We run a chain of restaurants and need a greeter at the door. It is a wheeled humanoid robot with two five-axis arms, an LED face and a touchscreen on its chest. It welcomes guests, turns its head to them, points the way and answers questions. It may hand over a menu, but carries no trays.

It works indoors among guests and children, at 5 to 35 °C, and is wiped down daily. It drives between tables and over the ramps and floor strips that our sites already have. Waiters must be able to stop it from behind, and our own technicians look after it on site. Two people load it into a van. Our chargers serve 25.6 V battery packs.

We want 60 a year. The maker is a small machine builder with machining, welding and sheet-metal work. Its suppliers do castings, mouldings, extrusions, printed and formed plastics, rubber, painting and electronics.

| Need | Target or limit |
|---|---|
| Height | 1,600 mm |
| Floor space, arms hanging | up to 650 × 650 mm |
| Mass | up to 70 kg |
| Running time | 8 h at 100 W average |
| Speed | at least 0.4 m/s |
| Floor | ramps of 1:12, edges of 4 mm |
| Push at shoulder height, level floor | 50 N without toppling |
| Load in a hand, arm held level | 0.3 kg |
| Reach, shoulder to fingertip | at least 500 mm |
| Arm joints | no gap that closes on a finger |
| Emergency stop | latching; arms must not drop |
| Getting at the battery | 10 min, robot standing |
| Cost, parts and labour | up to €14,000 |

---

**What loads a greeter**

The arms work with small loads at long reach, and the body is tall on a small floor space. So I size the arms for a level arm with 0.3 kg in the hand, and the base for the ramp and the 50 N push. That push makes 50 × 1.25 = 62 N·m at the floor.

**Four supports on an uneven floor**

Two driven wheels steer the robot by their difference in speed, with a castor ahead and one behind. On a rigid chassis this fails at the foot of a 1:12 ramp. With the castors trailing, and so touching 198 mm ahead and 254 mm behind, the drive wheels would hang 9 mm in the air. Springs would keep them down, but a 1,600 mm body sways on springs.

Instead, both drive wheels and the front castor sit on one rocker, pivoted 75 mm ahead of the wheel axis. Every wheel then stays on the floor. On the level, the drive wheels together bear about 290 N and each castor 150 N. The ramp's foot takes 3.7° of the rocker's 4.4°. Two rod ends carry the rocker and need no lining up.

Sideways, it is mostly the drive wheels that resist a push. A track of 470 mm would give 290 × 0.235 = 68 N·m against 62, and an arm held out and trailing castors use up that margin. So the track is 580 mm: 280 × 0.29 = 81 N·m against 62 and the arm's 6. The wheels run outside the cover and 40 mm from it, on long noses of their bearing housings. The 9.2 kg battery hangs through the chassis plate, 48 mm above the floor, to keep the weight low.

The ramp asks 60 × 9.81 × 0.083 = 49 N, or 2.1 N·m a wheel. A 4 mm edge asks more: 145 N at a lever of 26 mm, or 3.8 N·m. The front castor bears about 170 N while it trails, and its small wheels ask 170 × 15 / 26 = 98 N at the same edge, or 4.2 N·m a wheel. The 60 W gearmotors give 6 N·m. At 56 rpm, a 170 mm wheel runs at 0.5 m/s.

**One spine instead of load-bearing shells**

Shells that carried the body would have to be thick, and none could come off for service. A welded steel tube, 60 × 60 × 2, carries everything above the base, and the covers just hang on the frame. The push bends it with 54 N·m at the lower cable port, where 6.1 cm³ of section modulus remain: 9 MPa. The cables climb inside it.

A crossed roller ring of 120 mm carries the turning torso. Two outstretched arms of 2.5 kg, about 0.45 m from the axis, reach 30°/s in half a second with 2 × 2.5 × 0.45² × 1.05 = 1.1 N·m. The waist drive is rated at 10.

**A shoulder without an open slot**

An arm that swings and lifts usually opens a slot in its shoulder. Here the lift axis lies in a closed drum, and the arm's shell turns round it at an even gap of 0.8 mm.

The shoulders stand 211 mm from the middle. At 183 mm the upper arm would close to about 7 mm from the chest as it comes down, and its round shoulder to about 1 mm from the chest's flat as it swings. The further 28 mm leave 7 + 28 = 35 mm and 1 + 28 × 0.88 = 26 mm, where ISO 13854 asks 25 mm for a finger.

I estimate the upper arm at 1.4 kg, the forearm at 0.5 and the hand at 0.3. Held level with 0.3 kg, they ask 9.81 × (1.4 × 0.12 + 0.5 × 0.31 + 0.3 × 0.49 + 0.3 × 0.52) = 6.1 N·m. Lift and swing are both rated at 15, and both have power-off brakes.

The lift gets a strain-wave joint actuator, 80 mm across, which fits in a 91 mm drum. A second one for the swing would be simplest, but cost decides against it. The torso has room for a 42 mm planetary gearmotor with a 3:1 toothed belt. At its 20 N·m peak the belt would pull 20 / 0.0477 = 420 N, against 450 N allowed, so the driver stops at 15 N·m, or 314 N. A gearbox shaft should not carry that, so the small pulley runs between two bearings in its own cage.

**Elbow, wrist, neck and fingers**

The elbow needs 9.81 × (0.5 × 0.105 + 0.3 × 0.285 + 0.3 × 0.31) = 2.3 N·m. The upper-arm twist needs the same when the upper arm is level and the forearm points level to its side. Bus servos rated at 3.5 N·m drive both, and the head's nod too. Smaller ones of 1.5 N·m turn wrist and neck, where bearings carry the weight. Such servos, each with its own driver and encoder, cost far less than joint actuators. They have no brake, so whether the forearm drops at a stop stays open.

Each digit has a micro servo, a link and a spring-loaded crank that gives way at 0.25 N·m, or about 3 N at the fingertip. A guest can push a curled finger open without harming its servo. A stop bar takes the load 3° past straight, and at 83° of curl.

The servos curl the fingers to 60° only. There the index fingertip lies 56 mm from the thumb's knuckle, and the thumb's 40 mm and both tips' radii of 15 leave 1 mm free; at 61° the two would already collide. So they can pinch a menu from 2 mm thick, and a thinner card needs a holder.

**Skin and bones for 60 robots a year**

Injection moulds for body covers would swallow the cost target at this volume. The nine large covers are vacuum formed from ABS, with 3 mm walls. The seven on the body draw in by 3° from their parting. Base cover and base lid come from one tool. Forming gives no bosses, so printed nylon ones are bonded in.

Head, arm and hand shells are small and full of undercuts. They are printed in PA12 powder, without tools, and painted so that they wipe clean. The visor is clear printed resin with a smoke tint.

Frames are flat plates, laser-cut and then drilled, tapped or bored where fits matter: mostly aluminium above the waist to save mass, steel for chassis and column. Milling and turning from bar are left to bearing housings, hubs, shafts, shoulder parts, arm ties and cage posts.

**Power, cables and the stop**

The pack holds 25.6 V × 40 Ah = 1,024 Wh. Motors run at 24 V, and converters feed 12 V to the servos and the computer.

Two latching buttons in one loop, on the back and under the screen, each cut the feed that holds the contactor, the driver logic and the brakes. Wheels and shoulders lock at once, while the computer stays on. A relay then shorts the servos' supply, which should let a raised forearm sink slowly. Two key switches above the rear button free the wheel brakes or one arm.

Five leads climb inside the spine to the torso. A sixth joins them in the 24 mm bore of the waist hub, where they twist with the waist's ±30°. In the shoulder, the arm's cable rolls round the actuator in a U whose length stays the same at every lift.

**Building it and getting back in**

The running gear goes under the chassis first, then come spine, battery and base electronics. The harness is pulled through before the waist closes. Torso, shoulders, arms and neck follow as bench-built groups. The drives and the stop circuit are tested before the body covers go on, from the calf upward. The head follows, and the base's two covers come last.

Four screws free the base lid, which slides off backward and bares the battery. Two more free the front cover. The back shell comes off with four screws, and an arm, once its upper shells are off, with six and one plug.

**Check against the brief**

- Height: met, 1,600 mm.
- Floor space: met, about 636 mm over the elbows with the arms straight down, 580 + 40 + 2 × 3 = 626 mm over the hub caps and 570 mm along the base. The model's left arm hangs 3° out; two such arms would take 2 × 330 = 660 mm, so the controller must let both hang straight.
- Mass: about 60 kg by estimate; to be weighed.
- Running time: met by a new pack. With a tenth of the charge kept back, 100 W lasts 9.2 h. Age and cold may take 13% at most, which is to be checked against the cells' data. The average draw is to be tested.
- Speed: met, 0.5 m/s.
- Ramp and edges: met by calculation, with 3.7° of 4.4° and 4.2 of 6 N·m used.
- Push: met by calculation straight sideways, with 81 N·m against 62 and the 6 of an arm held out. Obliquely backward, the drive wheels lose about 44 N, and 236 × 0.29 = 68 N·m stand against 54 + 6 = 60. That rests on estimates, so the wheel loads must be measured, and ballast added if they fall short. Forward, about 40 N already lifts the rear castor, and the body nods onto a rubber buffer. Whether it then topples over the front castor is to be worked out, then tested.
- Hand load: met by calculation at shoulder and elbow; the fingers' grip is to be tested.
- Reach: met, 595 mm.
- Finger gaps: **missed** at the elbow. The shoulder's drum opens no slot, and the upper arm keeps 26 mm from the chest, less tolerances still to be worked out, but the elbow's crease closes to a few millimetres at 110°. The elbow must bend less, until it keeps the 25 mm that ISO 13854 asks for a finger; its angle is to be worked out.
- Emergency stop: it latches and locks the shoulders, whose brakes must be specified to hold 6.1 N·m. How slowly the forearm sinks is to be tested; if it drops, elbow and twist need power-off brakes.
- Battery access: four screws, robot standing; the time is to be tested.
- Cost: not costed; parts and labour must be priced before release. Formed and printed covers, belt-driven swings and bus servos serve it.
- Van: about 30 kg for each of two people, and no handles; these, or a ramp, must be added.
- Chargers: the voltage fits; whether theirs suit the 7 A, three-pole socket is to be asked of the buyer.
- 5 to 35 °C: not shown; the heat in chest and base needs a sum.

Other weak spots stay open. An arm falls if its swing belt tears, so the shoulder shaft needs a brake of its own, which the model lacks. A peak of 20 N·m would leave the belt only 7% in hand: hence the driver's limit of 15. A guest who pulls on a braked arm bypasses the driver, so the brake must slip before the belt's 450 N, or 21 N·m; to be tested. Hard braking, above an estimated 1.9 m/s², also lifts the rear castor. A 1:12 ramp takes 9.81 × 0.083 = 0.8 of that, and two arms held forward another 0.5, being 12 of the 150 × 0.307 = 46 N·m that keep the castor down. So the drivers must keep to 0.5 m/s², which stops the robot in 0.25 m. That leaves 0.1 in hand on an estimate; the centre of mass must be measured before the limit is set. The stop buttons lock the wheel brakes without the drivers, and can lift that castor; toppling down a ramp is to be ruled out by calculation, and both kinds of stop tested there. The nod has no brake, so an unpowered head may tip back onto its stops. A stop button on the back alone would be out of reach of a guest in front, so the second one stands under the screen, 0.99 m above the floor.

The model that follows doesn't have the elbow's smaller bend yet. That and the open sums and changes above hold up its release; settings and tests can follow on the first robot, before it meets guests.

design.py (build123d, millimetres) builds the pieces and their assembly, and ends with product, the parts list, where each made piece names the folder of its shop programs. Its other words: bodies: what moves as one, the first standing still; joins: how the copies of a body hold; joints: a tree, each at 0 in the pose drawn; stops: copies that meet at the end of a range; loops: pins that close a linkage; couples: gears, screws, belts and cables; rolls: how it runs on the floor; cables: drawn only; order: each copy with the way it comes from, and how far; show: about six seconds of the product at work; along: threaded on before the wire is fixed; yearly: how many are made in a year; spec: the ratings, loads, sizes and flows of such a product; drives: what moves each axis; tools: tool points with their payload; tolerances: datums, sizes and fits that matter, by piece. Part 1 of 5:

FILE: design.py
"""Wheeled social humanoid, 1,600 mm tall: a greeter with two five-axis arms, an LED face and a chest screen."""

import math
from bisect import bisect
from collections import defaultdict
from functools import cache
from itertools import accumulate

from build123d import *


def polar(radius, degrees, x=0, y=0):
    return x + radius * math.cos(math.radians(degrees)), y + radius * math.sin(math.radians(degrees))


def ring_of(radius, count, start=0, x=0, y=0):
    return [polar(radius, start + 360 * k / count, x, y) for k in range(count)]


def corners(a, b, x=0, y=0):
    return [(x + i * a, y + j * b) for i in (1, -1) for j in (1, -1)]


CENTRE = [(0, 0)]

# ---------------------------------------------------------------- axes
WHEEL_D, WHEEL_W, TRACK, ARCH_GAP = 170, 40, 580, 10
AXLE_Z = WHEEL_D / 2
SHOULDER_X, SHOULDER_Z = 211, 1248
ARM_OFFSET = 52  # from the shoulder's centre out to the arm's long axis
UPPER_ARM, FOREARM = 205, 210
TWIST_SEAM = 166  # below the shoulder
HINGE_AHEAD = 12  # elbow and nod axes lie ahead of the twist axes
NOD_Z = 1365
# The controller keeps these limits, and lets the chin dip less as the neck turns; swing and lift have no hard stop, and their brakes hold them
RANGE = {"waist": (-30, 30), "neck": (-60, 60), "nod": (-20, 20), "swing": (-40, 140), "lift": (0, 110), "twist": (-80, 80), "elbow": (0, 110), "wrist": (-60, 60), "curl": (0, 60), "thumb": (0, 80), "rocker": (-4.4, 4.4)}
PAYLOAD = 0.3  # kg in each hand
POSE = {  # degrees from the hanging arm
    "left": {"swing": 0, "lift": 3, "twist": 0, "elbow": 0, "wrist": 0, "curl": 20, "thumb": 35},
    "right": {"swing": 0, "lift": 91, "twist": 5, "elbow": 40, "wrist": 35, "curl": 60, "thumb": 10},
}

# ---------------------------------------------------------------- skin
QUARTER, PANEL = 12, 5  # points to a quarter of a section, and to half a front panel
DRAFT = 3  # of formed shells, from their parting
PAST = 15  # formed skins run on so far beyond the parting, where they are trimmed
SHEET_WALL, THIN_WALL, HEAD_WALL, HAND_WALL, VISOR_WALL = 3, 2.5, 3, 2, 2
SEAM = 0.3  # each side of a seam
BOND = 0.2  # glue line


def row(z, half, front, back, n=2.5, x=0, y=0, tilt=0, crease=0, sag=0):
    """One level of a body: half its width, its depth before and behind (x, y), fullness n, rise to the back, and a front panel out to a crease that lies sag behind the front."""
    return z, half, front, back, n, x, y, tilt, crease, sag


SKIRT_Z, DECK_Z = 64, 262
BASE = (row(44, 229, 277, 286, 3.6), row(100, 227, 274, 283, 3.6), row(150, 224, 268, 279, 3.7, tilt=0.07), row(188, 215, 256, 271, 3.9, tilt=0.1), row(207, 190, 236, 250, 3.9, tilt=0.09), row(213, 125, 180, 190, 3.2, tilt=0.06), row(215, 60, 100, 100))
BASE_BAND = (row(42, 232, 281, 290, 3.6), row(90, 230.5, 279, 288, 3.6), row(102, 227, 274, 283, 3.6), row(113, 218, 264, 274, 3.6))
BASE_DECK = (row(165, 138, 240, 240, 2.5), row(205, 127, 226, 222, 2.5), row(240, 113, 211, 190, 2.5), row(256, 98, 197, 150, 2.5), row(DECK_Z, 80, 180, 110, 2.5))
CALF_Z = (DECK_Z + 1, 478)
CALF = (row(243, 68, 68, 68), row(272, 77, 75, 75), row(308, 95, 84, 88), row(358, 111, 94, 101), row(419, 119, 98, 106, 2.7), row(456, 115, 94, 100, 3), row(478, 103, 86, 88, 3.2), row(498, 84, 72, 72, 3.2))
KNEE_Z, KNEE_R, KNEE_HALF, KNEE_CAP_R = 506, 82, 90, 33
KNEE = (row(468, 86, 73, 73, 3.3), row(486, 89, 80, 80, 3.3), row(KNEE_Z, KNEE_HALF, KNEE_R, KNEE_R, 3.4), row(526, 89, 78, 78, 3.3), row(548, 84, 66, 66, 3.2))
HIP_Z = (540, 828)
HIP = (row(520, 87, 68, 68, 3, crease=68, sag=10), row(540, 98, 78, 78, 3, crease=78, sag=13), row(596, 128, 102, 96, 2.7, crease=105, sag=22), row(656, 149, 114, 110, 2.6, crease=125, sag=29), row(722, 158, 117, 118, 2.6, crease=134, sag=33),
       row(765, 151, 110, 116, 2.6, crease=127, sag=33), row(800, 135, 99, 106, 2.5, crease=112, sag=33), row(828, 109, 84, 90, 2.4, crease=89, sag=31), row(846, 84, 68, 74, 2.4, crease=68, sag=26))
BELLY = (row(704, 60, 104, 40, 2.4), row(719, 88, 116, 60, 2.4), row(750, 113, 124, 70, 2.4), row(785, 121, 118, 70, 2.3), row(812, 115, 104, 66, 2.2), row(828, 104, 91, 60, 2.2), row(847, 80, 72, 50, 2.2))
RING_Z = 849
WAIST_RING = (row(HIP_Z[1] + SEAM, 108, 91, 90, 2.3), row(838, 101, 85, 84, 2.3), row(RING_Z, 86, 74, 74, 2.2))
CHEST_Z = (856, 1312)
CHEST_SEAM_Z = 1090
CHEST = (row(838, 56, 52, 50, 2.4, crease=42, sag=13), row(856, 84, 76, 72, 2.5, crease=64, sag=17), row(872, 103, 90, 85, 2.6, crease=82, sag=19), row(899, 118, 101, 95, 2.7, crease=97, sag=20), row(939, 126, 106, 102, 2.7, crease=105, sag=20),
         row(999, 130, 108, 106, 2.7, crease=110, sag=20), row(1042, 136, 108, 110, 2.7, crease=115, sag=21), row(1082, 149, 108, 113, 2.6, crease=124, sag=24), row(1117, 160, 108, 115, 2.6, crease=131, sag=26), row(1153, 164, 108, 116, 2.6, crease=133, sag=27),
         row(1192, 158, 107, 114, 2.6, crease=125, sag=24), row(1229, 144, 105, 109, 2.6, crease=111, sag=20), row(1264, 127, 100, 101, 2.6, crease=95, sag=17), row(1296, 104, 86, 88, 2.5, crease=75, sag=16), row(1312, 88, 74, 76, 2.4, crease=62, sag=15), row(1330, 58, 50, 54, 2.4, crease=41, sag=10))
COLLAR = (row(CHEST_Z[1] + SEAM, 87, 73, 75, 2.3), row(1320, 77, 66, 68, 2.3, tilt=0.05), row(1326, 62, 56, 56, 2.2, tilt=0.1), row(1328, 44, 42, 42, 2.1, tilt=0.1))
COLLAR_RIM = tuple(row(z, 85.5, 72, 74, 2.3) for z in (1300, 1320, 1340))  # a blunt edge
HEAD = (row(1319, 16, 7, 8, 2.2, y=-62), row(1324, 33, 17, 19, 2.3, y=-56), row(1334, 47, 29, 33, 2.4, y=-49), row(1356, 64, 49, 58, 2.5, y=-36), row(1385, 75, 67, 77, 2.6, y=-24), row(1417, 83, 81, 89, 2.6, y=-15), row(1444, 90, 91, 96, 2.6, y=-8),
        row(1484, 94, 97, 103, 2.6, y=-4), row(1529, 95, 97, 106, 2.6), row(1558, 92, 90, 101, 2.6), row(1576, 85, 79, 91, 2.6), row(1589, 67, 61, 72, 2.5), row(1597, 40, 36, 43, 2.3), row(1600, 14, 13, 15, 2.2))
BICEPS = (row(-TWIST_SEAM, 42, 42, 42, 2.1, x=ARM_OFFSET), row(-150, 47, 44, 44, 2.3, x=48), row(-130, 50, 46, 46, 2.5, x=44), row(-89, 49, 45, 45, 2.6, x=37), row(-50, 45, 42.5, 42.5, 2.7, x=27), row(-22, 39, 37, 37, 2.7, x=16), row(-4, 34, 32, 32, 2.6, x=10), row(10, 24, 26, 26, 2.4, x=6))
SHOULDER_EAR = [(45, 0), (45, 25), (43, 30), (37, 40.5), (31, 44)]  # radius, and distance from the arm's middle
CAP_R, DRUM_R, DRUM_HALF, DRUM_GAP = 27, 45.6, 22, 0.8  # the black drum between the ears, and the even gap at which the arm turns round it
TONGUE_R, TONGUE_HALF, EAR_R, EAR_CAP_R = 29, 22, 33, 20
ELBOW_EAR = [(EAR_R, TONGUE_HALF + 0.7), (EAR_R, 33), (30, 43), (22, 50)]
CREASE_SLOPE = 24  # the forearm's crease falls away by so many degrees, and clears the upper arm at every twist
SLEEVE_Z = -80  # seam round the forearm, from the elbow
FOREARM_TOP = (row(SLEEVE_Z + SEAM, 52, 45, 47, 2.4), row(-55, 53, 45, 47, 2.5), row(-30, 50, 43, 42, 2.7), row(-8, 45, 38, 30, 3))
FOREARM_LOW = (row(-184, 29, 29, 29, 2), row(-165, 35, 34, 35, 2.1), row(-148, 41, 38, 39, 2.2), row(-118, 47, 42, 44, 2.3), row(SLEEVE_Z - SEAM, 52, 45, 47, 2.4))
HAND = (row(-104, 17, 45, 45, 4, x=3), row(-92, 19, 47, 47, 4, x=3), row(-70, 21, 47, 47, 3.6, x=2), row(-45, 24, 45, 45, 3.2, x=0), row(-25, 26, 40, 40, 2.8), row(-12, 27, 34, 34, 2.4), row(-1, 27, 28, 28, 2))
THUMB_BASE = (row(-57, 22, 15, 15, 2.6), row(-36, 21, 19, 19, 2.8), row(-14, 16, 18, 18, 3), row(3, 13, 17, 17, 3), row(12.5, 10, 15, 15, 3))
KNUCKLE_BAND_Z, PALM_DIMPLE = -90, [(-8, -55)]  # the hand's shells step in toward the fingers; a screw seat in the palm's front edge

# outlines seen from the front, right halves: x, z, corner radius
VISOR = [(15, 1489, 14), (34, 1513, 10), (77, 1497, 22), (75, 1420, 150), (55, 1345, 60), (20, 1326, 45)]
CROWN = [(36, 1533, 24), (37, 1620, 0)]
SURROUND = [(0, 1279, 480), (81, 1270, 20), (88, 1130, 900), (83, 961, 48)]
BEZEL = [(68, 947, 14), (56, 885, 28)]
HIP_TRIM = ([(52, 694, 24), (22, 603, 16)], [(39, 680, 13), (15, 614, 9)])  # outside, inside
CALF_TRIM = ([(43, 451, 15), (30, 343, 20)], [(23, 428, 6), (16, 374, 8)])
SCREEN_Z, SCREEN_LIT, SCREEN_Y = 1146, (136, 217), -100
SCREEN_TILT, SCREEN_CASE, SCREEN_EARS = 2.5, (148, 230), corners(50, 120)
TABLET = [(0, 129, 500), (79, 123, 12), (81, 0, 900), (77, -123, 10), (0, -131, 330)]
SLOT_Z, SLOT = 905, (84, 12)
GRILLE_X, GRILLE_Z, GRILLE_PITCH, GRILLE_HOLE = 81, 637, 6, 2.5
EYE_X, EYE_Z, EYE_D, MOUTH_Z, LENS_Z, MIC_Z = 33, 1447, 42, 1379, 1513, 1302
BROW, BROW_Z, MOUTH = (36, 9, 4), 1476.5, [(31, MOUTH_Z + 6, 2), (19, MOUTH_Z - 7, 16)]
TEMPLE_HOLES = [(65, 1556)]
FRONT_STOP, FRONT_STOP_Y = [(0, 988)], (110, 116)  # the stop button under the screen, and the back and front of the seat that it is clamped to
SOCKET_SLANT, SOCKET_AT = 28, (136.2, 1223.1)  # the flat of the chest beside each shoulder, and a point on it (x, z); the swinging arm keeps 25 from it
SOCKET, SOCKET_RISE = (44, 66), 23.3
SCANNER_Y, SCANNER_GAP = -150, 3

# ---------------------------------------------------------------- fastenings
PITCH = {2: 0.4, 2.5: 0.45, 3: 0.5, 4: 0.7, 5: 0.8, 6: 1, 8: 1.25, 10: 1.5}
CLEAR = {2: 2.4, 2.5: 2.9, 3: 3.4, 4: 4.5, 5: 5.5, 6: 6.6, 8: 9}
PILOT = {2.2: 1.7, 2.9: 2.3, 4.2: 3.3}  # for screws that form their thread in nylon
INSERT = (5, 8)  # brass, M4: its hole and its length
CAP_HEAD = {2: 3.8, 3: 5.5, 4: 7, 5: 8.5, 6: 10, 8: 13}
BUTTON_HEAD = {2.5: (4.7, 1.5), 3: (5.7, 1.65), 4: (7.6, 2.2), 5: (9.5, 2.75)}
NUT = {5: (8, 4.7, 6.2), 8: (13, 6.8, 9.2), 10: (16, 8.4, 11.4)}  # ISO 7040: flats, height of the hexagon, height
BEARING = {"6003": (17, 35, 10), "6805": (25, 37, 7), "6804": (20, 32, 7), "6803": (17, 26, 5), "6806": (30, 42, 7), "688": (8, 16, 5)}
SEAT = {size: (round(outside - (0.02 if outside > 18 else 0.01), 2), wide) for size, (_, outside, wide) in BEARING.items()}  # N7, and its depth; the k6 shafts are drawn at their nominal size
CIRCLIP = {17: (16.2, 1), 25: (23.9, 1.2)}  # DIN 471: groove diameter, thickness
CIRCLIP_LUGS = {17: (2.3, 3.8, 3.4, 3.3, 1.7), 25: (3, 4.4, 4, 4.2, 2)}  # the ring's back; the lugs' height, width, gap and holes
MOTOR_KEY, SMALL_KEY, LARGE_KEY = (3, 16, 1.8), (4, 16, 2.5), (6, 20, 3.5)  # DIN 6885: width, length, depth in the shaft
SPLINE, SPLINE_PLAY = (25, 5.9, 5.4), 0.04  # servo spline: teeth, tip and root diameter
CAP_BORE, CAP_CATCH, CAP_BARB = 6.2, 6.5, 0.5  # a round cap snaps into two screw pockets: their bore, the depth of their ledge, and how far the barb passes under it
BOARD_T, BOARD_LIFT = 1.6, 5
DRIVER_BOARD, NODE_BOARD, BASE_BOARD = (56, 64), (44, 44), (84, 72)
DRIVER_PEGS = [(23.3, 4.85), (23.3, -5.85), (-5, -27.3)]  # holes for the pegs of Micro-Fit sockets
BASE_PEGS = [(37.3, y) for y in (18.85, 8.15, -8.15, -18.85)] + [(23.85, -31.3), (13.15, -31.3)]
board_holes = lambda size, x=0, y=0: corners(size[0] / 2 - 4, size[1] / 2 - 4, x, y)

# ---------------------------------------------------------------- base
CHASSIS_Z, CHASSIS_T = 123, 8  # tipped onto the rear castor, the strips beside the battery bear 100 MPa
CHASSIS_TOP = CHASSIS_Z + CHASSIS_T
CHASSIS = [(108, -262, 180), (182, -228, 80), (212, -154, 150), (218, -92, 3), (207, -84, 3), (207, 84, 3), (218, 92, 3), (213, 160, 150), (182, 238, 80), (108, 274, 180)]  # its edge lies 3 behind the skirt, and takes a knock on it
CASTOR_Y, CASTOR_D, CASTOR_W, CASTOR_TRAIL, CASTOR_HOLES = {"front": -220, "rear": 232}, 60, 66, 22, corners(19, 19)
WHEEL_HOUSING, WHEEL_NOSE = (160, 261), (48, 206)  # from the robot's middle; its round nose: diameter, and where it begins
WHEEL_HOUSING_HALF, WHEEL_HOUSING_HIGH, WHEEL_MOTOR_BOLTS = 35, 30, corners(23.5, 23.5)
ROCKER_Y, ROCKER_T = -75, 8  # its pivot lies level with the axles
ARM_FACE, ARM_HALF, ARM_END = 186, 13, -108  # the arm of a wheel housing: its outer face, half its height, its front end
ROCKER_Z = AXLE_Z + ARM_HALF  # the rocker lies on the arms, and a castor is as high
ROCKER = [(28, -247, 6), (28, -195, 40), (90, ARM_END, 40), (ARM_FACE, ARM_END, 5), (ARM_FACE, -44, 5), (150, -44, 20), (125, -60, 20)]
ROCKER_BOLTS = corners((WHEEL_HOUSING[0] + ARM_FACE) / 2, 23, 0, ROCKER_Y)
ROD_END_BALL, ROD_END_EYE, ROD_END_SHANK = (15.88, 12), (22, 9), (12.5, 36, 16)  # ISO 12240-4 K, M8: diameters and widths; the shank's diameter, reach and thread
PIVOT_WASHER = (8.1, 16, 2)  # DIN 1440
PIVOT_X, PIVOT_THREAD = ARM_FACE + PIVOT_WASHER[2] + ROD_END_BALL[1] / 2, 18
PIVOTS = [(PIVOT_X, ROCKER_Y), (-PIVOT_X, ROCKER_Y)]
BUFFER, BUFFER_AT = (20, 10, 15), (0, -159)  # diameter, height, stud
# turned pieces: diameter, place along the axis, chamfer
AXLE = [(12, 142, 0.5), (12, 162.5), (17, 162.5, 0.5), (17, 178), (16.6, 178.5), (16.6, 248.5), (17, 249), (17, 261), (22, 261, 0.3), (22, 272, 0.3), (15, 272), (15, 291.5, 0.5), (10, 291.5), (10, 309.5, 1)]
AXLE_CLIP, AXLE_KEYS, AXLE_RELIEF = 165, (151, 281.5), (291.5, 294.5)
WHEEL_HUB, HUB_CAP_BOLTS = (272, 293), ring_of(42, 3, 90)
BATTERY, BATTERY_Y, BATTERY_Z, SHEET_T = (310, 100, 140), 119, 48, 2
# hat sections of sheet: inside width, height, width over the flanges, length
BATTERY_TRAY = (BATTERY[0] + 6, CHASSIS_TOP + 2 * SHEET_T - BATTERY_Z, 372, BATTERY[1])
BATTERY_PAD, PAD_SQUEEZED, PAD_X = (40, 5), 3.3, 130  # foam squares under the ends of the strap
BATTERY_STRAP = (BATTERY[0] + 6, BATTERY_Z + BATTERY[2] + PAD_SQUEEZED + SHEET_T - CHASSIS_TOP - SHEET_T, 372, 40)
TRAY_BOLTS, STRAP_BOLTS = corners(176, 38), [(176, 0), (-176, 0)]
SCANNER_FOOT_Z = 228
SCANNER_TRAY, SCANNER_LEGS, SCANNER_BOLTS, SCANNER_SIDE = (50, 5), [(46, SCANNER_Y), (-46, SCANNER_Y)], corners(18, 15), 58
DECK_POSTS = {"side": [(197, 46), (-197, 46)], "rear": [(75, 205), (-75, 205)]}
COVER_BOLTS, LID_BOLTS = [(197, 14), (-197, 14)], DECK_POSTS["side"] + DECK_POSTS["rear"]
COVER_STAY, COVER_STUD, NOSE_CLIP = 20, 8, (45, 100, -246, 5)  # the clip's lower lips: from and to; the mouth of both lips, and their thickness
CABLE_PORTS, PORT_D = [(s * x, y) for x, y in ((100, -45), (76, -214)) for s in (1, -1)], 22
WHEEL_DRIVERS, BASE_BOARD_AT = [(150, -66), (-150, -66)], (106, -156)
RESISTOR, RESISTOR_HOLES, RESISTORS = (16, 50, 16), [(10.7, 19.85), (-10.7, -19.85)], [(18, -165), (-18, -165)]  # 50 W in an aluminium case; the chassis cools them
# boxed units: size, place on the chassis
CONVERTER, CONTACTOR = ((60, 74, 32), (-112, -150)), ((48, 44, 52), (122, 10))
RELAY, BRANCH_FUSES, FLOOR_SENSOR = (50, 34, 36), (90, 32, 28), (24, 16, 12)
CHASSIS_UNITS = [("Converter", *CONVERTER), ("Converter", CONVERTER[0], (-122, 10)), ("Contactor", *CONTACTOR), ("Relay", RELAY, (0, -94)), ("Relay", RELAY, (-130, 200)), ("Branch fuses", BRANCH_FUSES, (0, 190))]
FLOOR_SENSORS, SENSOR_POST = [(110, -232), (-110, -232)], 65  # they hang below the skirt's edge
ear_holes = lambda size, x=0, y=0: [(x + s * (size[0] / 2 + 6), y) for s in (1, -1)]

# ---------------------------------------------------------------- column and waist
SPINE, SPINE_WALL, FLANGE_T, FOOT_SIDE, FOOT_BOLTS = 60, 2, 6, 128, corners(50, 50)
SPINE_Z = (CHASSIS_TOP + FLANGE_T, 702)
SPINE_PORTS, SPINE_PORT_D, WAIST_PORTS, WAIST_PORT_D = (170, 655), 28, [(-75, 42), (-75, -42)], 14
HEAD_FLANGE_D, DECK_HOLE = 122, 128
BRACKET_T, BOSS_X, BOSS_D = 3, 42, 14
LEG_STAY, CHEST_STAY, STAY_STUD = 100, 120, 10  # a stay's stud holds the front shell to its bracket; the back shell is screwed to its other end
BOSS_Z = {"calf": (305, 452), "knee": (KNEE_Z,), "hip": (585, 682), "chest": (990, 1198)}
PANEL_Z, POWER_PANEL, PANEL_BOLTS, PANEL_WINDOW = 385, (80, 54, 126, 50), [(54, 0), (-54, 0)], (44, 76)
FUSE_BLOCK = (60, 76, 34)  # on the spine, under the calf covers
ISOLATOR_AT, CHARGER_AT = (-17, 0), (20, 0)
WAIST_PLATE_Z, WAIST_PLATE_T = SPINE_Z[1] + FLANGE_T, 5
TURNTABLE, TURNTABLE_OUT, TURNTABLE_IN = (55, 120, 15), ring_of(52.5, 8, 22.5), ring_of(32.5, 8, 22.5)
WAIST_STOP, STOP_SLEEVE = (54.4, 94, 114, 4, 38), (9, 15)  # bore, notches, rim, thickness, half a notch in degrees: the sleeves meet its ends at 33 degrees
TURNTABLE_Z = WAIST_PLATE_Z + WAIST_PLATE_T
TORSO_Z = 880
WAIST_HUB = [(54.97, 722, 0.6), (54.97, 728), (78, 728, 0.5), (78, 736, 0.5), (54, 736), (54, 743, 0.3), (49.97, 743), (49.97, TORSO_Z, 0.8)]
WAIST_BORE, WAIST_PULLEY_Z, HUB_BOLTS = 24, 743, ring_of(18.5, 6)
RING_LEGS = corners(42, 62)
BELT_PITCH, BELT_TEETH, BELT_W, SMALL_TEETH, LARGE_TEETH, BELT_CENTRES = 5, 80, 25, 20, 60, 94.6  # HTD 5M; it bears a pull of 450 N
PULLEY_L, PULLEY_HUB, PULLEY_FLANGE, MOTOR_KEY_Z = 28, (24, 8), 1.5, 20  # the large pulley's width; the small one's hub and flanges
MOTOR_POSTS, MOTOR_BOLTS, MOTOR_PLATE_T = [(8, 28), (8, -28), (-23, 18), (-23, -18)], ring_of(17.5, 4, 45), 8  # x points to the large pulley
# Each small pulley runs in a cage between two bearings of its own, and the gearbox gives it torque only. Places count from the motor's face
CAGE_POST, CAGE_SPIGOT, CAGE_THREAD, CAGE_RIM = (10, 40), (7, 3), 15, 6.5  # the first two posts line the plates up; the others have 0.5 of play
CAGE_TOP, PULLEY_LIFT, BELT_Z = 2 * MOTOR_PLATE_T + CAGE_POST[1], 9, 32
PINION_SHAFT = [(16.99, 3, 0.4), (16.99, MOTOR_PLATE_T), (19.5, MOTOR_PLATE_T), (19.5, PULLEY_LIFT), (18.05, PULLEY_LIFT), (18.05, 47.7, 0.3), (16.99, 47.7), (16.99, 53, 0.4)]
PINION_BORE = [(10.1, 3, 0.4), (10.1, 33), (13.5, 33), (13.5, 53, 0.4)]
WAIST_SPACER, READER_POST = 12, 60
WAIST_ENCODER, SWING_ENCODER, RING_SET_Z = (50, 81), (25, 41), 2.5  # bore, rim; the set screw lies below the magnetic track
reader_holes = lambda rim: [(rim / 2 + 25, y) for y in (9, -9)]
WAIST_DRIVER_AT, AMPLIFIER = (-99, 0), ((34, 44, 14), (-99, 0))
SPEAKER_Y, SPEAKER_BOLTS = -68, corners(21.5, 21.5)

# ---------------------------------------------------------------- torso
FRAME_T, FRAME_X, FRAME_Y = 8, 70, 62
FRAME_Z = (TORSO_Z + FRAME_T, 1300)
FRAME_FOOT_Y, FRAME_HEAD_Y = (-45, 0, 45), (-16, 16)
TRAY_Z, TRAY_T, STOP_Z = (905, 1062), 4, 1110
CHEST_BOSS_X, WAIST_NECK_BOLTS = 101, [(0, 45), (0, -45)]
COMPUTER, COMPUTER_Z, COMPUTER_BOLTS = (120, 110, 40), 955, corners(50, 47)
FANS, FAN_BOLTS, SWING_DRIVERS = [(30, 1042), (-30, 1042)], [(20, 20), (-20, -20)], [(30, 946), (-30, 946)]
STOP_BRACKET, STOP_RISE, RELEASE_Z, BRANCH_FUSES_Z = (90, 43, 160, 80), 20, 1152, 1040  # the bracket's middle lies so far above the stop button
STOP_BOLTS = corners(FRAME_X + FRAME_T / 2, 10, 0, STOP_RISE)
RELEASE_X, RELEASE_PORT = {"Wheel key": 24, "Arm key": -24}, 32
STOP_AT, RELEASE_AT = (0, STOP_RISE), {piece: (x, STOP_Z + STOP_RISE - RELEASE_Z) for piece, x in RELEASE_X.items()}
BELT_LEAN = 18  # of the swing belts from upright
SWING_MOTOR = polar(BELT_CENTRES, -90 - BELT_LEAN, 0, SHOULDER_Z)
swing_posts = [(SWING_MOTOR[0] + a[0] + b[0], SWING_MOTOR[1] + a[1] + b[1]) for u, v in MOTOR_POSTS for a, b in [(polar(u, 90 - BELT_LEAN), polar(v, 180 - BELT_LEAN))]]
HOUSING_X = (FRAME_X + FRAME_T, 153)
SWING_HOUSING = [(43.9, 75, 0.5), (43.9, HOUSING_X[0]), (72, HOUSING_X[0], 0.5), (72, 88, 0.5), (46, 88), (46, HOUSING_X[1], 0.5)]
SWING_SEAT = SEAT["6805"][0]
SWING_HOUSING_BORE = [(SWING_SEAT, 75, 0.5), (SWING_SEAT, 85), (33, 85), (33, 146), (SWING_SEAT, 146), (SWING_SEAT, HOUSING_X[1], 0.5)]
HOUSING_BOLTS = ring_of(29.5, 4, 45)
YOKE_BACK = 46
# the shaft slides through the inner bearing and is pressed into the outer one only
SWING_SHAFT = [(24.98, 26, 0.6), (24.98, 145), (25, 145.5), (25, HOUSING_X[1]), (28, HOUSING_X[1]), (28, 157), (50, 157, 0.5), (50, SHOULDER_X - YOKE_BACK, 0.5), (19.96, SHOULDER_X - YOKE_BACK), (19.96, 167, 0.4)]
SWING_FLANGE, SWING_SPACER = SWING_SHAFT[5][1], (25.1, 28, SWING_HOUSING_BORE[3][1] - SWING_HOUSING_BORE[2][1])
SWING_BORE, SWING_PULLEY_X, YOKE_BOLTS = 14, 31, corners(7.5, 18)
NECK_PLATE_T, CRADLE_BOLTS, COLLAR_BOLTS = 10, corners(24, 16, 0, -2), [(50, 8), (-50, 8)]
NECK_TOP = FRAME_Z[1] + NECK_PLATE_T
NECK_PORT, NECK_STOPS = (0, 31), [polar(37, -90 + turn) for turn in (76, -76)]  # a lug of the neck cover meets these pins at 63 degrees
NECK_SERVO_Z = 1294.2
NECK_SHAFT = [(14, 1296, 0.5), (14, 1303), (30, 1303, 0.5), (30, NECK_TOP), (33.5, NECK_TOP, 0.3), (33.5, 1317.5, 0.3)]
NECK_SHAFT_BORE = [(SPLINE[2], 1296, 0.5), (SPLINE[2], 1300.2), (3.4, 1300.2), (3.4, 1303.2), (6.5, 1303.2), (6.5, 1317.5)]
NOD_STOP, NOD_LUG_X, NOD_LUG_Y = RANGE["nod"][0] - 3, (8, 17), (17.2, 25)  # two lugs of the face frame land on the servo bracket: across, and behind the nod axis
FACE_BLOCK_Y, FACE_FLOOR_Z = (-10, 10), 1409  # the face frame's block between the fork plates, and its underside
HEAD_BOLTS, HEAD_BOLT_X = [(5, 1478), (-45, 1412)], 62
CAMERA_Y, CAMERA_BOLTS = -70, [(13, 0), (-13, 0)]
LED_PITCH, EYE_LEDS, MOUTH_LEDS, MATRIX_T = 4, (12, 16), (16, 6), 3
EYE_Y, EYE_RISE, EYE_TURN, MOUTH_Y = -82, 9, 16, -75  # the faces of the LED matrices; an eye's reaches up to the brow

# ---------------------------------------------------------------- arm, from the shoulder's centre
YOKE_HALF, YOKE_HIGH = 13, 25  # the neck of the drum
PLATE_GAP, PLATE_T = 17.5, 6  # half the room between the arm's plates
PLATE_OUT = PLATE_GAP + PLATE_T
LIFT_OUT = PLATE_OUT + PLATE_T
# the lift actuator lies in the drum: diameter, and place along its axis
ACTUATOR = [(56, -32.5, 1), (56, 8), (80, 8, 0.5), (80, 18, 0.5), (60, 18), (60, 22.5, 0.5)]
ACTUATOR_OUTPUT = [(50, 14), (50, PLATE_OUT, 0.3), (19.98, PLATE_OUT), (19.98, PLATE_OUT + 3, 0.5)]
ACTUATOR_BOLTS, OUTPUT_BOLTS = ring_of(35.5, 4, 45), ring_of(20, 6)
DRUM_BORE, DRUM_WEB, WEB_BORE = 80.05, (1, ACTUATOR[1][1]), 57
LIFT_PLATE = [(-28, 28, 28), (28, 28, 28), (28, -14, 20), (55, -52, 20), (59, -82, 8), (4, -82, 8), (0, -40, 20), (-28, -20, 20)]
TIE_X, TIE_Z, TIE_H, TIE_THREADS = (6, 62), -66.5, 25, ((1, 14), (-1, 11))  # threads: side, and depth
TIE_BOLTS, SHELL_BOLTS = corners(18, 6.5, 32, TIE_Z), [(0, 16.5), (0, -16.5)]
# bus servos: length behind and before the axis, half width, half height
SERVO, SMALL_SERVO = (43, 13, 17.5, 19), (35, 11, 14, 17)
BRACKET_HALF, POCKET_HALF = SERVO[2] + 0.2, SMALL_SERVO[2] + 0.25  # a servo slides in, and its screws draw the walls onto it
POCKET_OUT = POCKET_HALF + 3.25
SERVO_SIDE = [(x, z) for x in (7, -5, -35) for z in (12, -12)]
SMALL_SERVO_SIDE = [(4, -27), (-28, -7)]
HORN_TOP, HORN_BOLTS = 22.5, ring_of(7, 4)
TWIST_BLOCK_Z, TWIST_BLOCK_HALF = (-155.5, -139.5), 24
TWIST_SERVO_Z = TWIST_BLOCK_Z[1] + HORN_TOP
TWIST_BLOCK_BOLTS, BICEPS_BOLT = [(ARM_OFFSET + x, -144) for x in (20, -20)], (9, -151.5)
TWIST_STOPS, DOWEL_GRIP = [(x, PLATE_T / 2) for x, _ in TWIST_BLOCK_BOLTS], 0.02  # pins in the edge of the rear plate; the servo bracket meets them at 95 degrees
TWIST_SERVO_BOLTS = [(ARM_OFFSET + x, TWIST_SERVO_Z + z) for x, z in SERVO_SIDE if x != -5]
TWIST_SHAFT = [(23.5, -157.5, 0.3), (23.5, TWIST_BLOCK_Z[0]), (20, TWIST_BLOCK_Z[0]), (20, TWIST_BLOCK_Z[1], 0.5)]
ARM_PLATE = [(4, -50, 4), (55, -50, 6), (59, -75, 30), (76, -135, 20), (76, TWIST_BLOCK_Z[0], 2), (64, TWIST_BLOCK_Z[0]), (64, -138.5, 2), (40, -138.5, 2), (40, TWIST_BLOCK_Z[0]), (24, TWIST_BLOCK_Z[0], 4), (9, -135, 10), (4, -100, 20)]
# elbow and forearm, from the elbow
BRACKET_TOP, BRACKET_LOW, BRACKET_W = 47.5, -12, 34
BRACKET_BOLTS = [(7, 0), (-7, 0), (0, -7)]
FORK_T, FORK_BOLTS, EAR_BOLTS = 5, [(0, -57), (0, -78)], [(-HINGE_AHEAD, z) for z in (13, -13)]
FORK_PINS, FORK_PIN, FORK_PIN_DEPTH = [(5, -52), (-5, -83)], (4, 14), 12  # they take the servo's torque into the nylon, at 7 MPa
FORK_HORN_BOLTS = ring_of(7, 4, 45, -HINGE_AHEAD)
FORK = [(-HINGE_AHEAD - 18, 18, 18), (-HINGE_AHEAD + 18, 18, 17), (12, -40, 30), (12, -88, 6), (-12, -88, 6), (-14, -40, 30), (-HINGE_AHEAD - 18, -12, 18)]
FOREARM_BOLTS = [(-33, -55), (-33, -71), (36, -60)]
NODE_Z, WRIST_SERVO_Z, WRIST_BEARING_Z = -68, -126, -206
SLEEVE_BOLTS, SLEEVE_PAD_Y, CUFF_BOLT_Z, CUFF_PAD_Y = corners(6.5, 11, 0, -115), 36, -196, 25
WRIST_SHAFT = [(15.9, -229, 0.6), (15.9, WRIST_BEARING_Z), (17, WRIST_BEARING_Z, 0.3), (17, -201), (19.5, -201, 0.3), (19.5, -198, 0.3), (16, -198), (16, -127.8, 0.5)]
WRIST_SHAFT_BORE = [(10, -229), (10, -135), (3.4, -135), (3.4, -132.5), (SPLINE[2], -132.5), (SPLINE[2], -127.8, 0.5)]
WRIST_CAP_BOLTS, WRIST_CAP_BORE = [(0, 19), (0, -19)], 23  # the shaft's collar and the cap take a pull on the hand, the hub of the palm frame a push
# hand, from the wrist; the palm looks to -x
WRIST_PIN_Z, KNUCKLE, KNUCKLE_PIN, CRANK, CRANK_START = -10, (4, -100), 84, 9, 40
FINGERS = {"index": (-31.5, -76), "middle": (-10.5, -40), "ring": (10.5, -40), "little": (31.5, -76)}  # its plane, and its servo's axis
WRIST_STOP = (17.3, 23, 4, 9)  # a horn of the palm frame: from, to, half width, height; it meets a rib of the carrier at 65 degrees
LINK_CLIP_Z, LID_BOLT_X, MICRO_SPLINE = 4.45, 6, (15, 3.9, 3.5)
# A servo saver gives way at 3 N on a fingertip; the digit then turns on until the notch in its hub meets a bar, 3 degrees past either end of the thumb's range; the fingers' servos stop at 60, short of the thumb
SAVER, HUB_R, NOTCH_R, HUB_NOTCH, OVERRUN = (7.5, 7), 10.5, 7, (0, 135), 3
STOP_BAR = (HUB_NOTCH[0] + OVERRUN, HUB_NOTCH[1] - RANGE["thumb"][1] - OVERRUN)
PIN_GRIP = 0.05  # pins are pressed into holes that are so much smaller
FINGER_W, LINK_T, MICRO_OFF, MICRO_EARS = 14, 1.5, 3.5, [(8, -8.5), (-21.5, -8.5)]
PHALANGES = [(40, 4, 8.5), (26, 32, 8), (20, 58, 7.2)]  # length, bend from straight, radius at its end
PALM_X, HAND_SPLIT, HAND_BOLTS = (8, 11), 6, [(0, -32), (0, -70)]
PALM_RIB, PALM_RIB_Y, PALM_HUB = [(22, -1), (22, -25), (19, -70), (15, -88)], (4.5, 9.5), (24, -19, -1)  # 50 N at the knuckles ask 9 MPa of ribs and plate
PALM_BOSS = FOREARM + WRIST_BEARING_Z - 0.2  # the hub reaches up to the bearing's inner ring
THUMB_AT, THUMB_LEAN, THUMB_Y, THUMB_PLANE, THUMB_PIN = (-55, -55), 37, 25, 30, (-18, 12)

# ---------------------------------------------------------------- modelling helpers
LOW = (Align.CENTER, Align.CENTER, Align.MIN)
CUT, KEEP = Mode.SUBTRACT, Mode.INTERSECT
FAR = 2000  # further than any piece reaches
TOP = Plane.XY
FRONT = Plane((0, 0, 0), (1, 0, 0), (0, -1, 0))  # x across, z up; extrudes forward
SIDE = Plane((0, 0, 0), (0, 1, 0), (1, 0, 0))  # y across, z up; extrudes to the robot's left
X, Y, Z = Vector(1, 0, 0), Vector(0, 1, 0), Vector(0, 0, 1)


def rounded(points):
    """The face within corners (x, y) or (x, y, radius)."""
    runs = []
    for a, b, c in zip(points[-1:] + points[:-1], points, points[1:] + points[:1]):
        tip, radius = Vector(b[0], b[1]), b[2] if len(b) > 2 else 0
        u, v = [(Vector(p[0], p[1]) - tip).normalized() for p in (a, c)]
        half = math.radians(u.get_angle(v)) / 2
        reach = radius / math.tan(half)
        runs.append([tip + u * reach, tip + (u + v).normalized() * (radius / math.sin(half) - radius), tip + v * reach] if radius else [tip])
    arcs = [Edge.make_three_point_arc(*run) for run in runs if len(run) > 1]
    lines = [Edge.make_line(p[-1], q[0]) for p, q in zip(runs, runs[1:] + runs[:1]) if (p[-1] - q[0]).length > 1e-6]
    face = Face(Wire(arcs + lines))
    return face if face.normal_at().Z > 0 else -face


def outline(half, grow=0):
    """A symmetric face from the corners of its right half, grown all round."""
    face = rounded([*half, *[(-p[0], *p[1:]) for p in half[::-1] if p[0]]])
    return Face(face.outer_wire().offset_2d(grow)) if grow else face


def oblong(width, height, radius=0, x=0, y=0):
    return rounded([(x + i * width / 2, y + j * height / 2, radius) for i, j in ((1, -1), (1, 1), (-1, 1), (-1, -1))])


def prism(face, start, end, plane=TOP):
    """The face, laid on the plane and drawn out between two levels."""
    return Solid.extrude(plane.offset(start) * face, plane.z_dir * (end - start))


def slab(x=(-FAR, FAR), y=(-FAR, FAR), z=(-FAR, FAR)):
    """The box between these bounds."""
    (x0, x1), (y0, y1), (z0, z1) = sorted(x), sorted(y), sorted(z)
    return Solid.make_box(x1 - x0, y1 - y0, z1 - z0, Plane((x0, y0, z0)))


def rods(d, spots, start, end, plane=TOP):
    """Cylinders at the spots of a plane, between two levels: bosses to add, or holes to cut."""
    return [Solid.make_cylinder(d / 2, abs(end - start), Plane(plane.from_local_coords((*spot, min(start, end))), plane.x_dir, plane.z_dir)) for spot in spots]


def tapped(d, spots, start, end, plane=TOP):
    """Blind threads from start to end, drilled two pitches deeper."""
    way, core = math.copysign(1, end - start), (d - PITCH[d]) / 2
    floor = end + way * 2 * PITCH[d]
    hole = turned([(0, start), (d / 2, start), (d / 2, end), (core, end), (core, floor), (0, floor + way * 0.6 * core)])
    return [plane.location * Pos(*spot) * hole for spot in spots]


def shifted(spots, x=0, y=0):
    return [(u + x, v + y) for u, v in spots]


def chamfered(profile):
    """The (radius, z) corners of a turned profile, with its chamfers worked out."""
    points, out = [Vector(p[0] / 2, p[1]) for p in profile], []
    inward = 1 if len(profile[0]) > 3 else -1
    for k, (p, given) in enumerate(zip(points, profile)):
        ways = [(points[j] - p).normalized() if 0 <= j < len(points) else Vector(inward, 0) for j in (k - 1, k + 1)]
        out += [p + way * given[2] for way in ways] if len(given) > 2 and given[2] else [p]
    return [(round(p.X, 3), round(p.Y, 3)) for p in out]


def bore_line(profile):
    """The same for a bore, whose end chamfers open outward."""
    return chamfered([(*profile[0], 0, "bore")[:3] + ("bore",), *profile[1:]])


def revolved(outside, bore=None):
    """The turned solid with this outside and this bore."""
    line = chamfered(outside)
    return turned(line + (bore_line(bore)[::-1] if bore else [(0, line[-1][1]), (0, line[0][1])]))


def through(d, profile):
    return [(d, profile[0][1], 0.5), (d, profile[-1][1], 0.5)]


def groove(d, z):
    """The seat of a DIN 471 circlip whose outer face lies at z."""
    root, thick = CIRCLIP[d]
    return turned([(root / 2, z - 0.1), (d, z - 0.1), (d, z + thick), (root / 2, z + thick)])


def keyseat(key, d, z):
    """The seat of a parallel key on the +y side of a shaft along z."""
    return prism(oblong(key[0], key[1], key[0] / 2, 0, z), -d, key[2] - d / 2, FRONT)


def turned(profile):
    """The solid of revolution about z through corners (radius, z) or (radius, z, corner radius)."""
    return Solid.revolve(FRONT * rounded(profile), 360, Axis.Z)


def wedge(arc, start, end, plane, reach=200):
    """All that lies between two angles about the plane's origin."""
    return prism(rounded([(0, 0), *[polar(reach, arc[0] + (arc[1] - arc[0]) * k / 6) for k in range(7)]]), start, end, plane)


def largest(builder):
    return max(builder.solids(), key=lambda solid: solid.volume)


@cache
def levels(rows, step):
    """Rows at even steps, on curves that pass through the given ones and never overshoot them."""
    runs = [math.hypot(b[0] - a[0], max(abs(b[i] - a[i]) for i in (1, 2, 3))) for a, b in zip(rows, rows[1:])]
    rates = [[(v - u) / h for u, v in zip(a, b)] for a, b, h in zip(rows, rows[1:], runs)]
    slopes = [rates[0], *([2 * p * q / (p + q) if p * q > 0 else 0 for p, q in zip(a, b)] for a, b in zip(rates, rates[1:])), rates[-1]]
    starts, out = [0, *accumulate(runs)], []
    count = min(max(round(starts[-1] / step), 5), 36)
    for i in range(count + 1):
        k = min(bisect(starts, s := i * starts[-1] / count) - 1, len(runs) - 1)
        t, h = (s - starts[k]) / runs[k], runs[k]
        out.append([(1 + 2 * t) * (1 - t) ** 2 * a + t * (1 - t) ** 2 * h * p + t * t * (3 - 2 * t) * b + t * t * (t - 1) * h * q for a, b, p, q in zip(rows[k], rows[k + 1], slopes[k], slopes[k + 1])])
    return out


def quarter(half, depth, n, count, lean=0.0, end=90):
    """Points on a quarter of a rounded section, from its side toward its middle."""
    ways = [polar(1, end * k / count) for k in range(count + 1)]
    return [((half - lean * depth * s / r) * c / r, depth * s / r) for c, s in ways for r in [(abs(c) ** n + abs(s) ** n) ** (1 / n)]]


def section(level, side):
    """Points round one level, anticlockwise: all of it, or with draft its front (side -1) or back (1) half."""
    z, half, front, back, n, x, y, tilt, crease, sag = level
    lean = math.tan(math.radians(DRAFT)) * abs(side)
    rear = quarter(half, back, n, QUARTER, lean)
    if crease:
        share = crease / (half - lean * (front - sag))
        reach = (1 - share ** n) ** (1 / n)
        fore = quarter(half, (front - sag) / reach, n, QUARTER - PANEL, lean, math.degrees(math.atan2(reach, share)))
        fore += [(crease * k / PANEL, front - sag * (k / PANEL) ** 2) for k in range(PANEL - 1, -1, -1)]
    else:
        fore = quarter(half, front, n, QUARTER, lean)
    if side:
        arc = [(half + lean * PAST, -PAST), *(rear if side > 0 else fore)]
        points = [(side * u, side * v) for u, v in arc + [(-u, v) for u, v in arc[-2::-1]]]
    else:
        arc = [(u, -v) for u, v in fore[::-1]] + rear[1:]
        points = arc + [(-u, v) for u, v in arc[-2:0:-1]]
    return [Vector(x + u, y + v, z + tilt * v) for u, v in points]


def wire_through(points, side, creased):
    if not side:
        return Wire([Edge.make_spline(points, periodic=True, parameters=list(range(len(points) + 1)))])
    middle = len(points) // 2
    breaks = [0, middle - PANEL, middle + PANEL, 2 * middle] if creased and side < 0 else [0, 2 * middle]
    runs = [points[a:b + 1] for a, b in zip(breaks, breaks[1:])]
    steps = lambda run: [0, *accumulate(PAST / 12 if points[0] in (p, q) or points[-1] in (p, q) else 1 for p, q in zip(run, run[1:]))]
    return Wire([*[Edge.make_spline(run, parameters=steps(run)) for run in runs], Edge.make_line(points[-1], points[0])])


@cache
def body(rows, wall=0.0, side=0, shut=(False, False), step=12):
    """The smooth solid through the rows; with wall, all that lies so far inside it (outside, if negative). It stops a wall short of a shut end, and runs on past an open one."""
    grid = [section(level, side) for level in levels(rows, step)]
    if wall:
        rings = []
        for i, ring in enumerate(grid):
            below, above = grid[max(i - 1, 0)], grid[min(i + 1, len(grid) - 1)]
            ways = [(q - p).normalized() for p, q in zip(ring, ring[1:] + ring[:1])]
            ways = [ways[0], *ways[:-1], ways[-2]] if side else [ways[-1], *ways]
            rings.append([p - (ways[j] + ways[j + 1]).cross(above[j] - below[j]).normalized() * wall for j, p in enumerate(ring)])
        for end, way, closed in ((0, 1, shut[0]), (-1, -1, shut[1])):
            level = grid[end][0].Z + way * (wall if closed else -0.5)
            rings[end] = [Vector(p.X, p.Y, level) if closed else p + (q - p) * ((level - p.Z) / (q.Z - p.Z)) for p, q in zip(rings[end], rings[end + way])]
        grid = rings
    return Solid.make_loft([wire_through(ring, side, rows[0][8]) for ring in grid])


# ---------------------------------------------------------------- formed covers
def grille():
    return [spot for x in (GRILLE_X, -GRILLE_X) for k in range(5) for spot in ring_of(k * GRILLE_PITCH, max(6 * k, 1), 90, x, GRILLE_Z)]


def boss_spots(part, levels=None):
    x = CHEST_BOSS_X if part == "chest" else BOSS_X
    return [(s * x, z) for z in levels or BOSS_Z[part] for s in (1, -1)]


def belly(wall=0.0):
    return body(BELLY, wall, -1) & slab(y=(-FAR, -30))


def socket_plane(side=1):
    """The flat beside a shoulder; its z looks outward."""
    x, z = polar(1, SOCKET_SLANT)
    way = Vector(side * x, 0, z)
    return Plane(Vector(side * SOCKET_AT[0], 0, SOCKET_AT[1]), Y, way)


def beyond_socket(side, start=0):
    return prism(oblong(300, 300), start, 100, socket_plane(side))


@cache
def formed_shell(rows, side, span):
    with BuildPart() as shell:
        add(body(rows, 0, side))
        if rows is HIP and side < 0:
            add(belly())
        add(slab(y=(side * SEAM, side * FAR), z=span), mode=KEEP)
        add(body(rows, SHEET_WALL, side), mode=CUT)
        if rows is HIP and side < 0:
            add(belly(SHEET_WALL), mode=CUT)
    return shell.part


def base_bodies(wall=0.0):
    return [body(BASE, wall, 0, (False, True), 16), body(BASE_BAND, wall), body(BASE_DECK, wall, 0, (False, True))]


def scanner_port():
    return oblong(SCANNER_SIDE + 2 * SCANNER_GAP, SCANNER_SIDE + 2 * SCANNER_GAP, 11, 0, SCANNER_Y)


def wheel_arch():
    r = WHEEL_NOSE[0] / 2 + ARCH_GAP  # the wheel runs outside the cover; only the housing's nose passes through
    return rounded([(-r, 0), (r, 0), (r, AXLE_Z + r, r), (-r, AXLE_Z + r, r)])

@cache
def base_shell():
    with BuildPart() as cover:
        for lobe in base_bodies():
            add(lobe & slab(z=(SKIRT_Z, FAR)) if lobe.bounding_box().min.Z < SKIRT_Z else lobe)
        for room in base_bodies(SHEET_WALL):
            add(room, mode=CUT)
        add([*rods(DECK_HOLE, CENTRE, 230, 300), prism(scanner_port(), 230, 300)], mode=CUT)
        add([prism(wheel_arch(), s * 195, s * 260, SIDE) for s in (1, -1)], mode=CUT)
    return largest(cover)


def make_base_cover():
    """The front half: with the lid off, two screws free it, and it slides off forward with the scanner to bare boards and fuses."""
    with BuildPart() as cover:
        add(base_shell())
        add(slab(y=(-FAR, -SEAM)), mode=KEEP)
    return cover.part


def make_base_lid():
    """The rear half: four screws free it, and it slides off backward to bare the battery."""
    with BuildPart() as lid:
        add(base_shell())
        add(slab(y=(SEAM, FAR)), mode=KEEP)
        add(rods(9, LID_BOLTS, 180, 300), mode=CUT)
    return lid.part


def make_calf_front():
    return formed_shell(CALF, -1, CALF_Z)


def make_calf_back():
    with BuildPart() as shell:
        add(formed_shell(CALF, 1, CALF_Z))
        add([*rods(9, boss_spots("calf"), 0, -200, FRONT), prism(oblong(*PANEL_WINDOW, 8, 0, PANEL_Z), 0, -200, FRONT)], mode=CUT)
    return shell.part


def make_hip_front():
    with BuildPart() as shell:
        add(formed_shell(HIP, -1, HIP_Z))
        add(rods(GRILLE_HOLE, grille(), 70, 125, FRONT), mode=CUT)
    return shell.part


def make_hip_back():
    with BuildPart() as shell:
        add(formed_shell(HIP, 1, HIP_Z))
        add(rods(9, boss_spots("hip"), 0, -200, FRONT), mode=CUT)
    return shell.part


def make_chest_upper():
    with BuildPart() as shell:
        add(formed_shell(CHEST, -1, (CHEST_SEAM_Z + SEAM, CHEST_Z[1])))
        add([prism(outline(SURROUND), 50, 200, FRONT), *rods(10, [(0, MIC_Z)], 50, 200, FRONT)], mode=CUT)
        add([beyond_socket(1), beyond_socket(-1)], mode=CUT)
    return shell.part


def make_chest_lower():
    with BuildPart() as shell:
        add(formed_shell(CHEST, -1, (CHEST_Z[0], CHEST_SEAM_Z - SEAM)))
        add([prism(outline(window), 50, 200, FRONT) for window in (SURROUND, BEZEL)], mode=CUT)
    return shell.part


def back_vents():
    return [oblong(84, 6, 3, 0, z + k * 12) for z in (920, FANS[0][1]) for k in (-1, 0, 1)]


def make_back_shell():
    with BuildPart() as shell:
        add(formed_shell(CHEST, 1, CHEST_Z))
        add([*rods(9, boss_spots("chest"), -20, -200, FRONT), *rods(44, [(0, STOP_Z)], -20, -200, FRONT), *rods(RELEASE_PORT, [(x, RELEASE_Z) for x in RELEASE_X.values()], -20, -200, FRONT)], mode=CUT)
        add([prism(vent, -20, -200, FRONT) for vent in back_vents()], mode=CUT)
        add([beyond_socket(1), beyond_socket(-1)], mode=CUT)
    return shell.part


def head_room(wall):
    return body(HEAD, wall, 0, (True, True))


def make_visor():
    with BuildPart() as visor:
        add(head_room(HEAD_WALL - VISOR_WALL))
        add(prism(outline(VISOR, -0.4), 55, 200, FRONT), mode=KEEP)
        add(head_room(HEAD_WALL), mode=CUT)
    return largest(visor)


# ---------------------------------------------------------------- sintered fittings of the body
def lining(rows, side):
    """The room inside a formed shell, less the glue line."""
    return body(rows, SHEET_WALL + BOND, side)


def boss_seat(part, side):
    """Where a front shell's post meets the bracket, and a back shell's the stay."""
    frame, stay = (FRAME_Y, CHEST_STAY) if part == "chest" else (SPINE / 2, LEG_STAY)
    return frame + BRACKET_T if side < 0 else frame - stay


def boss_holes(spots, seat, side):
    if side < 0:
        return rods(INSERT[0], spots, seat, seat + INSERT[1] + 1, FRONT)
    return [*rods(10, spots, seat, 0, FRONT), *rods(CLEAR[4], spots, seat, -200, FRONT), *rods(9, spots, seat - 3, -200, FRONT)]


def cover_boss(rows, part, side, z):
    """Two tied posts. They are bonded into their shell while screwed to a copy of the frame, which places them."""
    spots, seat = boss_spots(part, [z]), boss_seat(part, side)
    level = min(rows, key=lambda r: abs(r[0] - z))
    tie = 62 if part == "chest" else max(level[2 if side < 0 else 3] - 22, 50)
    with BuildPart() as boss:
        add(prism(oblong(2 * spots[0][0], 8, 0, 0, z), -side * tie, -side * 200, FRONT))
        if part == "chest":
            add(body(rows, SHEET_WALL + 8, side), mode=CUT)  # a low rib, which lets cables and air pass
        add(rods(BOSS_D, spots, seat, -side * 200, FRONT))
        add(lining(rows, side), mode=KEEP)
        add(boss_holes(spots, seat, side), mode=CUT)
    return largest(boss)


def make_low_calf_front_boss():
    return cover_boss(CALF, "calf", -1, BOSS_Z["calf"][0])


def make_low_calf_back_boss():
    return cover_boss(CALF, "calf", 1, BOSS_Z["calf"][0])


def make_high_calf_front_boss():
    return cover_boss(CALF, "calf", -1, BOSS_Z["calf"][1])


def make_high_calf_back_boss():
    return cover_boss(CALF, "calf", 1, BOSS_Z["calf"][1])


def make_low_hip_front_boss():
    return cover_boss(HIP, "hip", -1, BOSS_Z["hip"][0])


def make_low_hip_back_boss():
    return cover_boss(HIP, "hip", 1, BOSS_Z["hip"][0])


def make_high_hip_front_boss():
    return cover_boss(HIP, "hip", -1, BOSS_Z["hip"][1])


def make_high_hip_back_boss():
    return cover_boss(HIP, "hip", 1, BOSS_Z["hip"][1])


def make_low_chest_back_boss():
    return cover_boss(CHEST, "chest", 1, BOSS_Z["chest"][0])


def make_high_chest_back_boss():
    return cover_boss(CHEST, "chest", 1, BOSS_Z["chest"][1])


def under_deck(room):
    """The room in a lobe of the base cover, less the glue line."""
    return body(room, SHEET_WALL + BOND, 0, (False, True), 16 if room is BASE else 12)


def lid_posts(spots, neck=None):
    """Posts that are bonded under the base lid, and screwed from above; from the neck up they are wider, and tied."""
    with BuildPart() as posts:
        add(rods(BOSS_D, spots, CHASSIS_TOP, 300))
        if neck:
            add([*rods(24, spots, neck, 300), prism(oblong(2 * spots[0][0], 6, 0, 0, spots[0][1]), neck, 300)])
        add(under_deck(BASE), mode=KEEP)
        add([*rods(CLEAR[4], spots, CHASSIS_TOP, 300), *rods(9, spots, CHASSIS_TOP + 4, 300)], mode=CUT)
    return posts.part


def make_nose_clip():
    """Bonded inside the cover's nose; it slides onto the front edge of the chassis, and leaves the rocker room below."""
    inner, outer, mouth, lip = NOSE_CLIP
    low = CHASSIS_Z - 0.4
    with BuildPart() as clip:
        add(slab((-outer, outer), (-FAR, mouth), (low - lip, CHASSIS_TOP + lip)))
        add(under_deck(BASE), mode=KEEP)
        add([prism(outline(CHASSIS, 0.3), low, CHASSIS_TOP), slab((-inner, inner), z=(0, CHASSIS_TOP))], mode=CUT)
        add(prism(rounded([(mouth - 5, low), (mouth, low - 3), (mouth, CHASSIS_TOP + 3), (mouth - 5, CHASSIS_TOP)]), -outer, outer, SIDE), mode=CUT)  # lead-in
    return clip.part


@cache
def make_left_cover_post():
    """Bonded under the cover's rear edge; its foot reaches under the lid, and is screwed to a stay."""
    (x, y), foot = COVER_BOLTS[0], CHASSIS_TOP + COVER_STAY
    with BuildPart() as post:
        add([*rods(BOSS_D, [(x, -y)], foot, 300), prism(oblong(BOSS_D, 2 * y + BOSS_D, BOSS_D / 2, x), foot, foot + BOSS_D)])
        add(under_deck(BASE), mode=KEEP)
        add([*rods(CLEAR[4], [(x, y)], foot, 300), *rods(9, [(x, y)], foot + 4, 300)], mode=CUT)
    return post.part


def make_right_cover_post():
    return mirror(make_left_cover_post(), Plane.YZ)


def make_scanner_stand():
    """Bonded under the deck, which its two legs prop on the chassis."""
    (long, thick), leg = SCANNER_TRAY, revolved([(BOSS_D, CHASSIS_TOP, 2), (BOSS_D, SCANNER_FOOT_Z)])
    with BuildPart() as stand:
        add(rods(24, SCANNER_LEGS, SCANNER_FOOT_Z - thick, 300))
        add(under_deck(BASE_DECK), mode=KEEP)
        add([prism(oblong(2 * SCANNER_LEGS[0][0], long, 12, 0, SCANNER_Y), SCANNER_FOOT_Z - thick, SCANNER_FOOT_Z), *[Pos(*spot) * leg for spot in SCANNER_LEGS]])
        add([*rods(CLEAR[3], shifted(SCANNER_BOLTS, 0, SCANNER_Y), 0, 300), *rods(12, [(0, SCANNER_Y)], 0, 300)], mode=CUT)
    return stand.part


def make_left_lid_post():
    return lid_posts(DECK_POSTS["side"][:1])


def make_right_lid_post():
    return lid_posts(DECK_POSTS["side"][1:])


def make_rear_deck_posts():
    return lid_posts(DECK_POSTS["rear"], 205)


def trim(rows, outlines):
    with BuildPart() as ring:
        add(body(rows, -2.2, -1))
        add(prism(outline(outlines[0]), 55, 200, FRONT), mode=KEEP)
        add(prism(outline(outlines[1]), 55, 200, FRONT), mode=CUT)
        add(body(rows, -BOND, -1), mode=CUT)
    return ring.part


def make_hip_trim():
    return trim(HIP, HIP_TRIM)


def make_calf_trim():
    return trim(CALF, CALF_TRIM)


def knee_shell(side):
    spots, seat = boss_spots("knee"), boss_seat("knee", side)
    cap = turned([(0, KNEE_HALF - 8), (KNEE_CAP_R, KNEE_HALF - 8), (KNEE_CAP_R, KNEE_HALF + 4, 3), (KNEE_CAP_R / 2, KNEE_HALF + 7, 40), (0, KNEE_HALF + 7)])
    with BuildPart() as shell:
        add(body(KNEE))
        add([Pos(0, 0, KNEE_Z) * Rot(0, s * 90, 0) * cap for s in (1, -1)])
        add(slab(y=(side * SEAM, side * FAR)), mode=KEEP)
        add(body(KNEE, THIN_WALL), mode=CUT)
        add(rods(BOSS_D, spots, seat, -side * (KNEE_R - 4), FRONT))
        add(boss_holes(spots, seat, side), mode=CUT)
    return shell.part


def make_knee_front():
    return knee_shell(-1)


def make_knee_back():
    return knee_shell(1)


@cache
def make_left_speaker_box():
    """The back of the box is the speaker's own frame."""
    spot = [(GRILLE_X, GRILLE_Z)]
    with BuildPart() as box:
        add([*rods(62, spot, -SPEAKER_Y, 200, FRONT), prism(oblong(54, 54, 6, *spot[0]), -SPEAKER_Y, 10.5 - SPEAKER_Y, FRONT)])
        add(lining(HIP, -1), mode=KEEP)
        add([*rods(46, spot, 0, 200, FRONT), *rods(54, spot, 11 - SPEAKER_Y, 200, FRONT)], mode=CUT)
        add(rods(PILOT[2.9], shifted(SPEAKER_BOLTS, *spot[0]), 0, 9.5 - SPEAKER_Y, FRONT), mode=CUT)
    return largest(box)


def make_right_speaker_box():
    return mirror(make_left_speaker_box(), Plane.YZ)
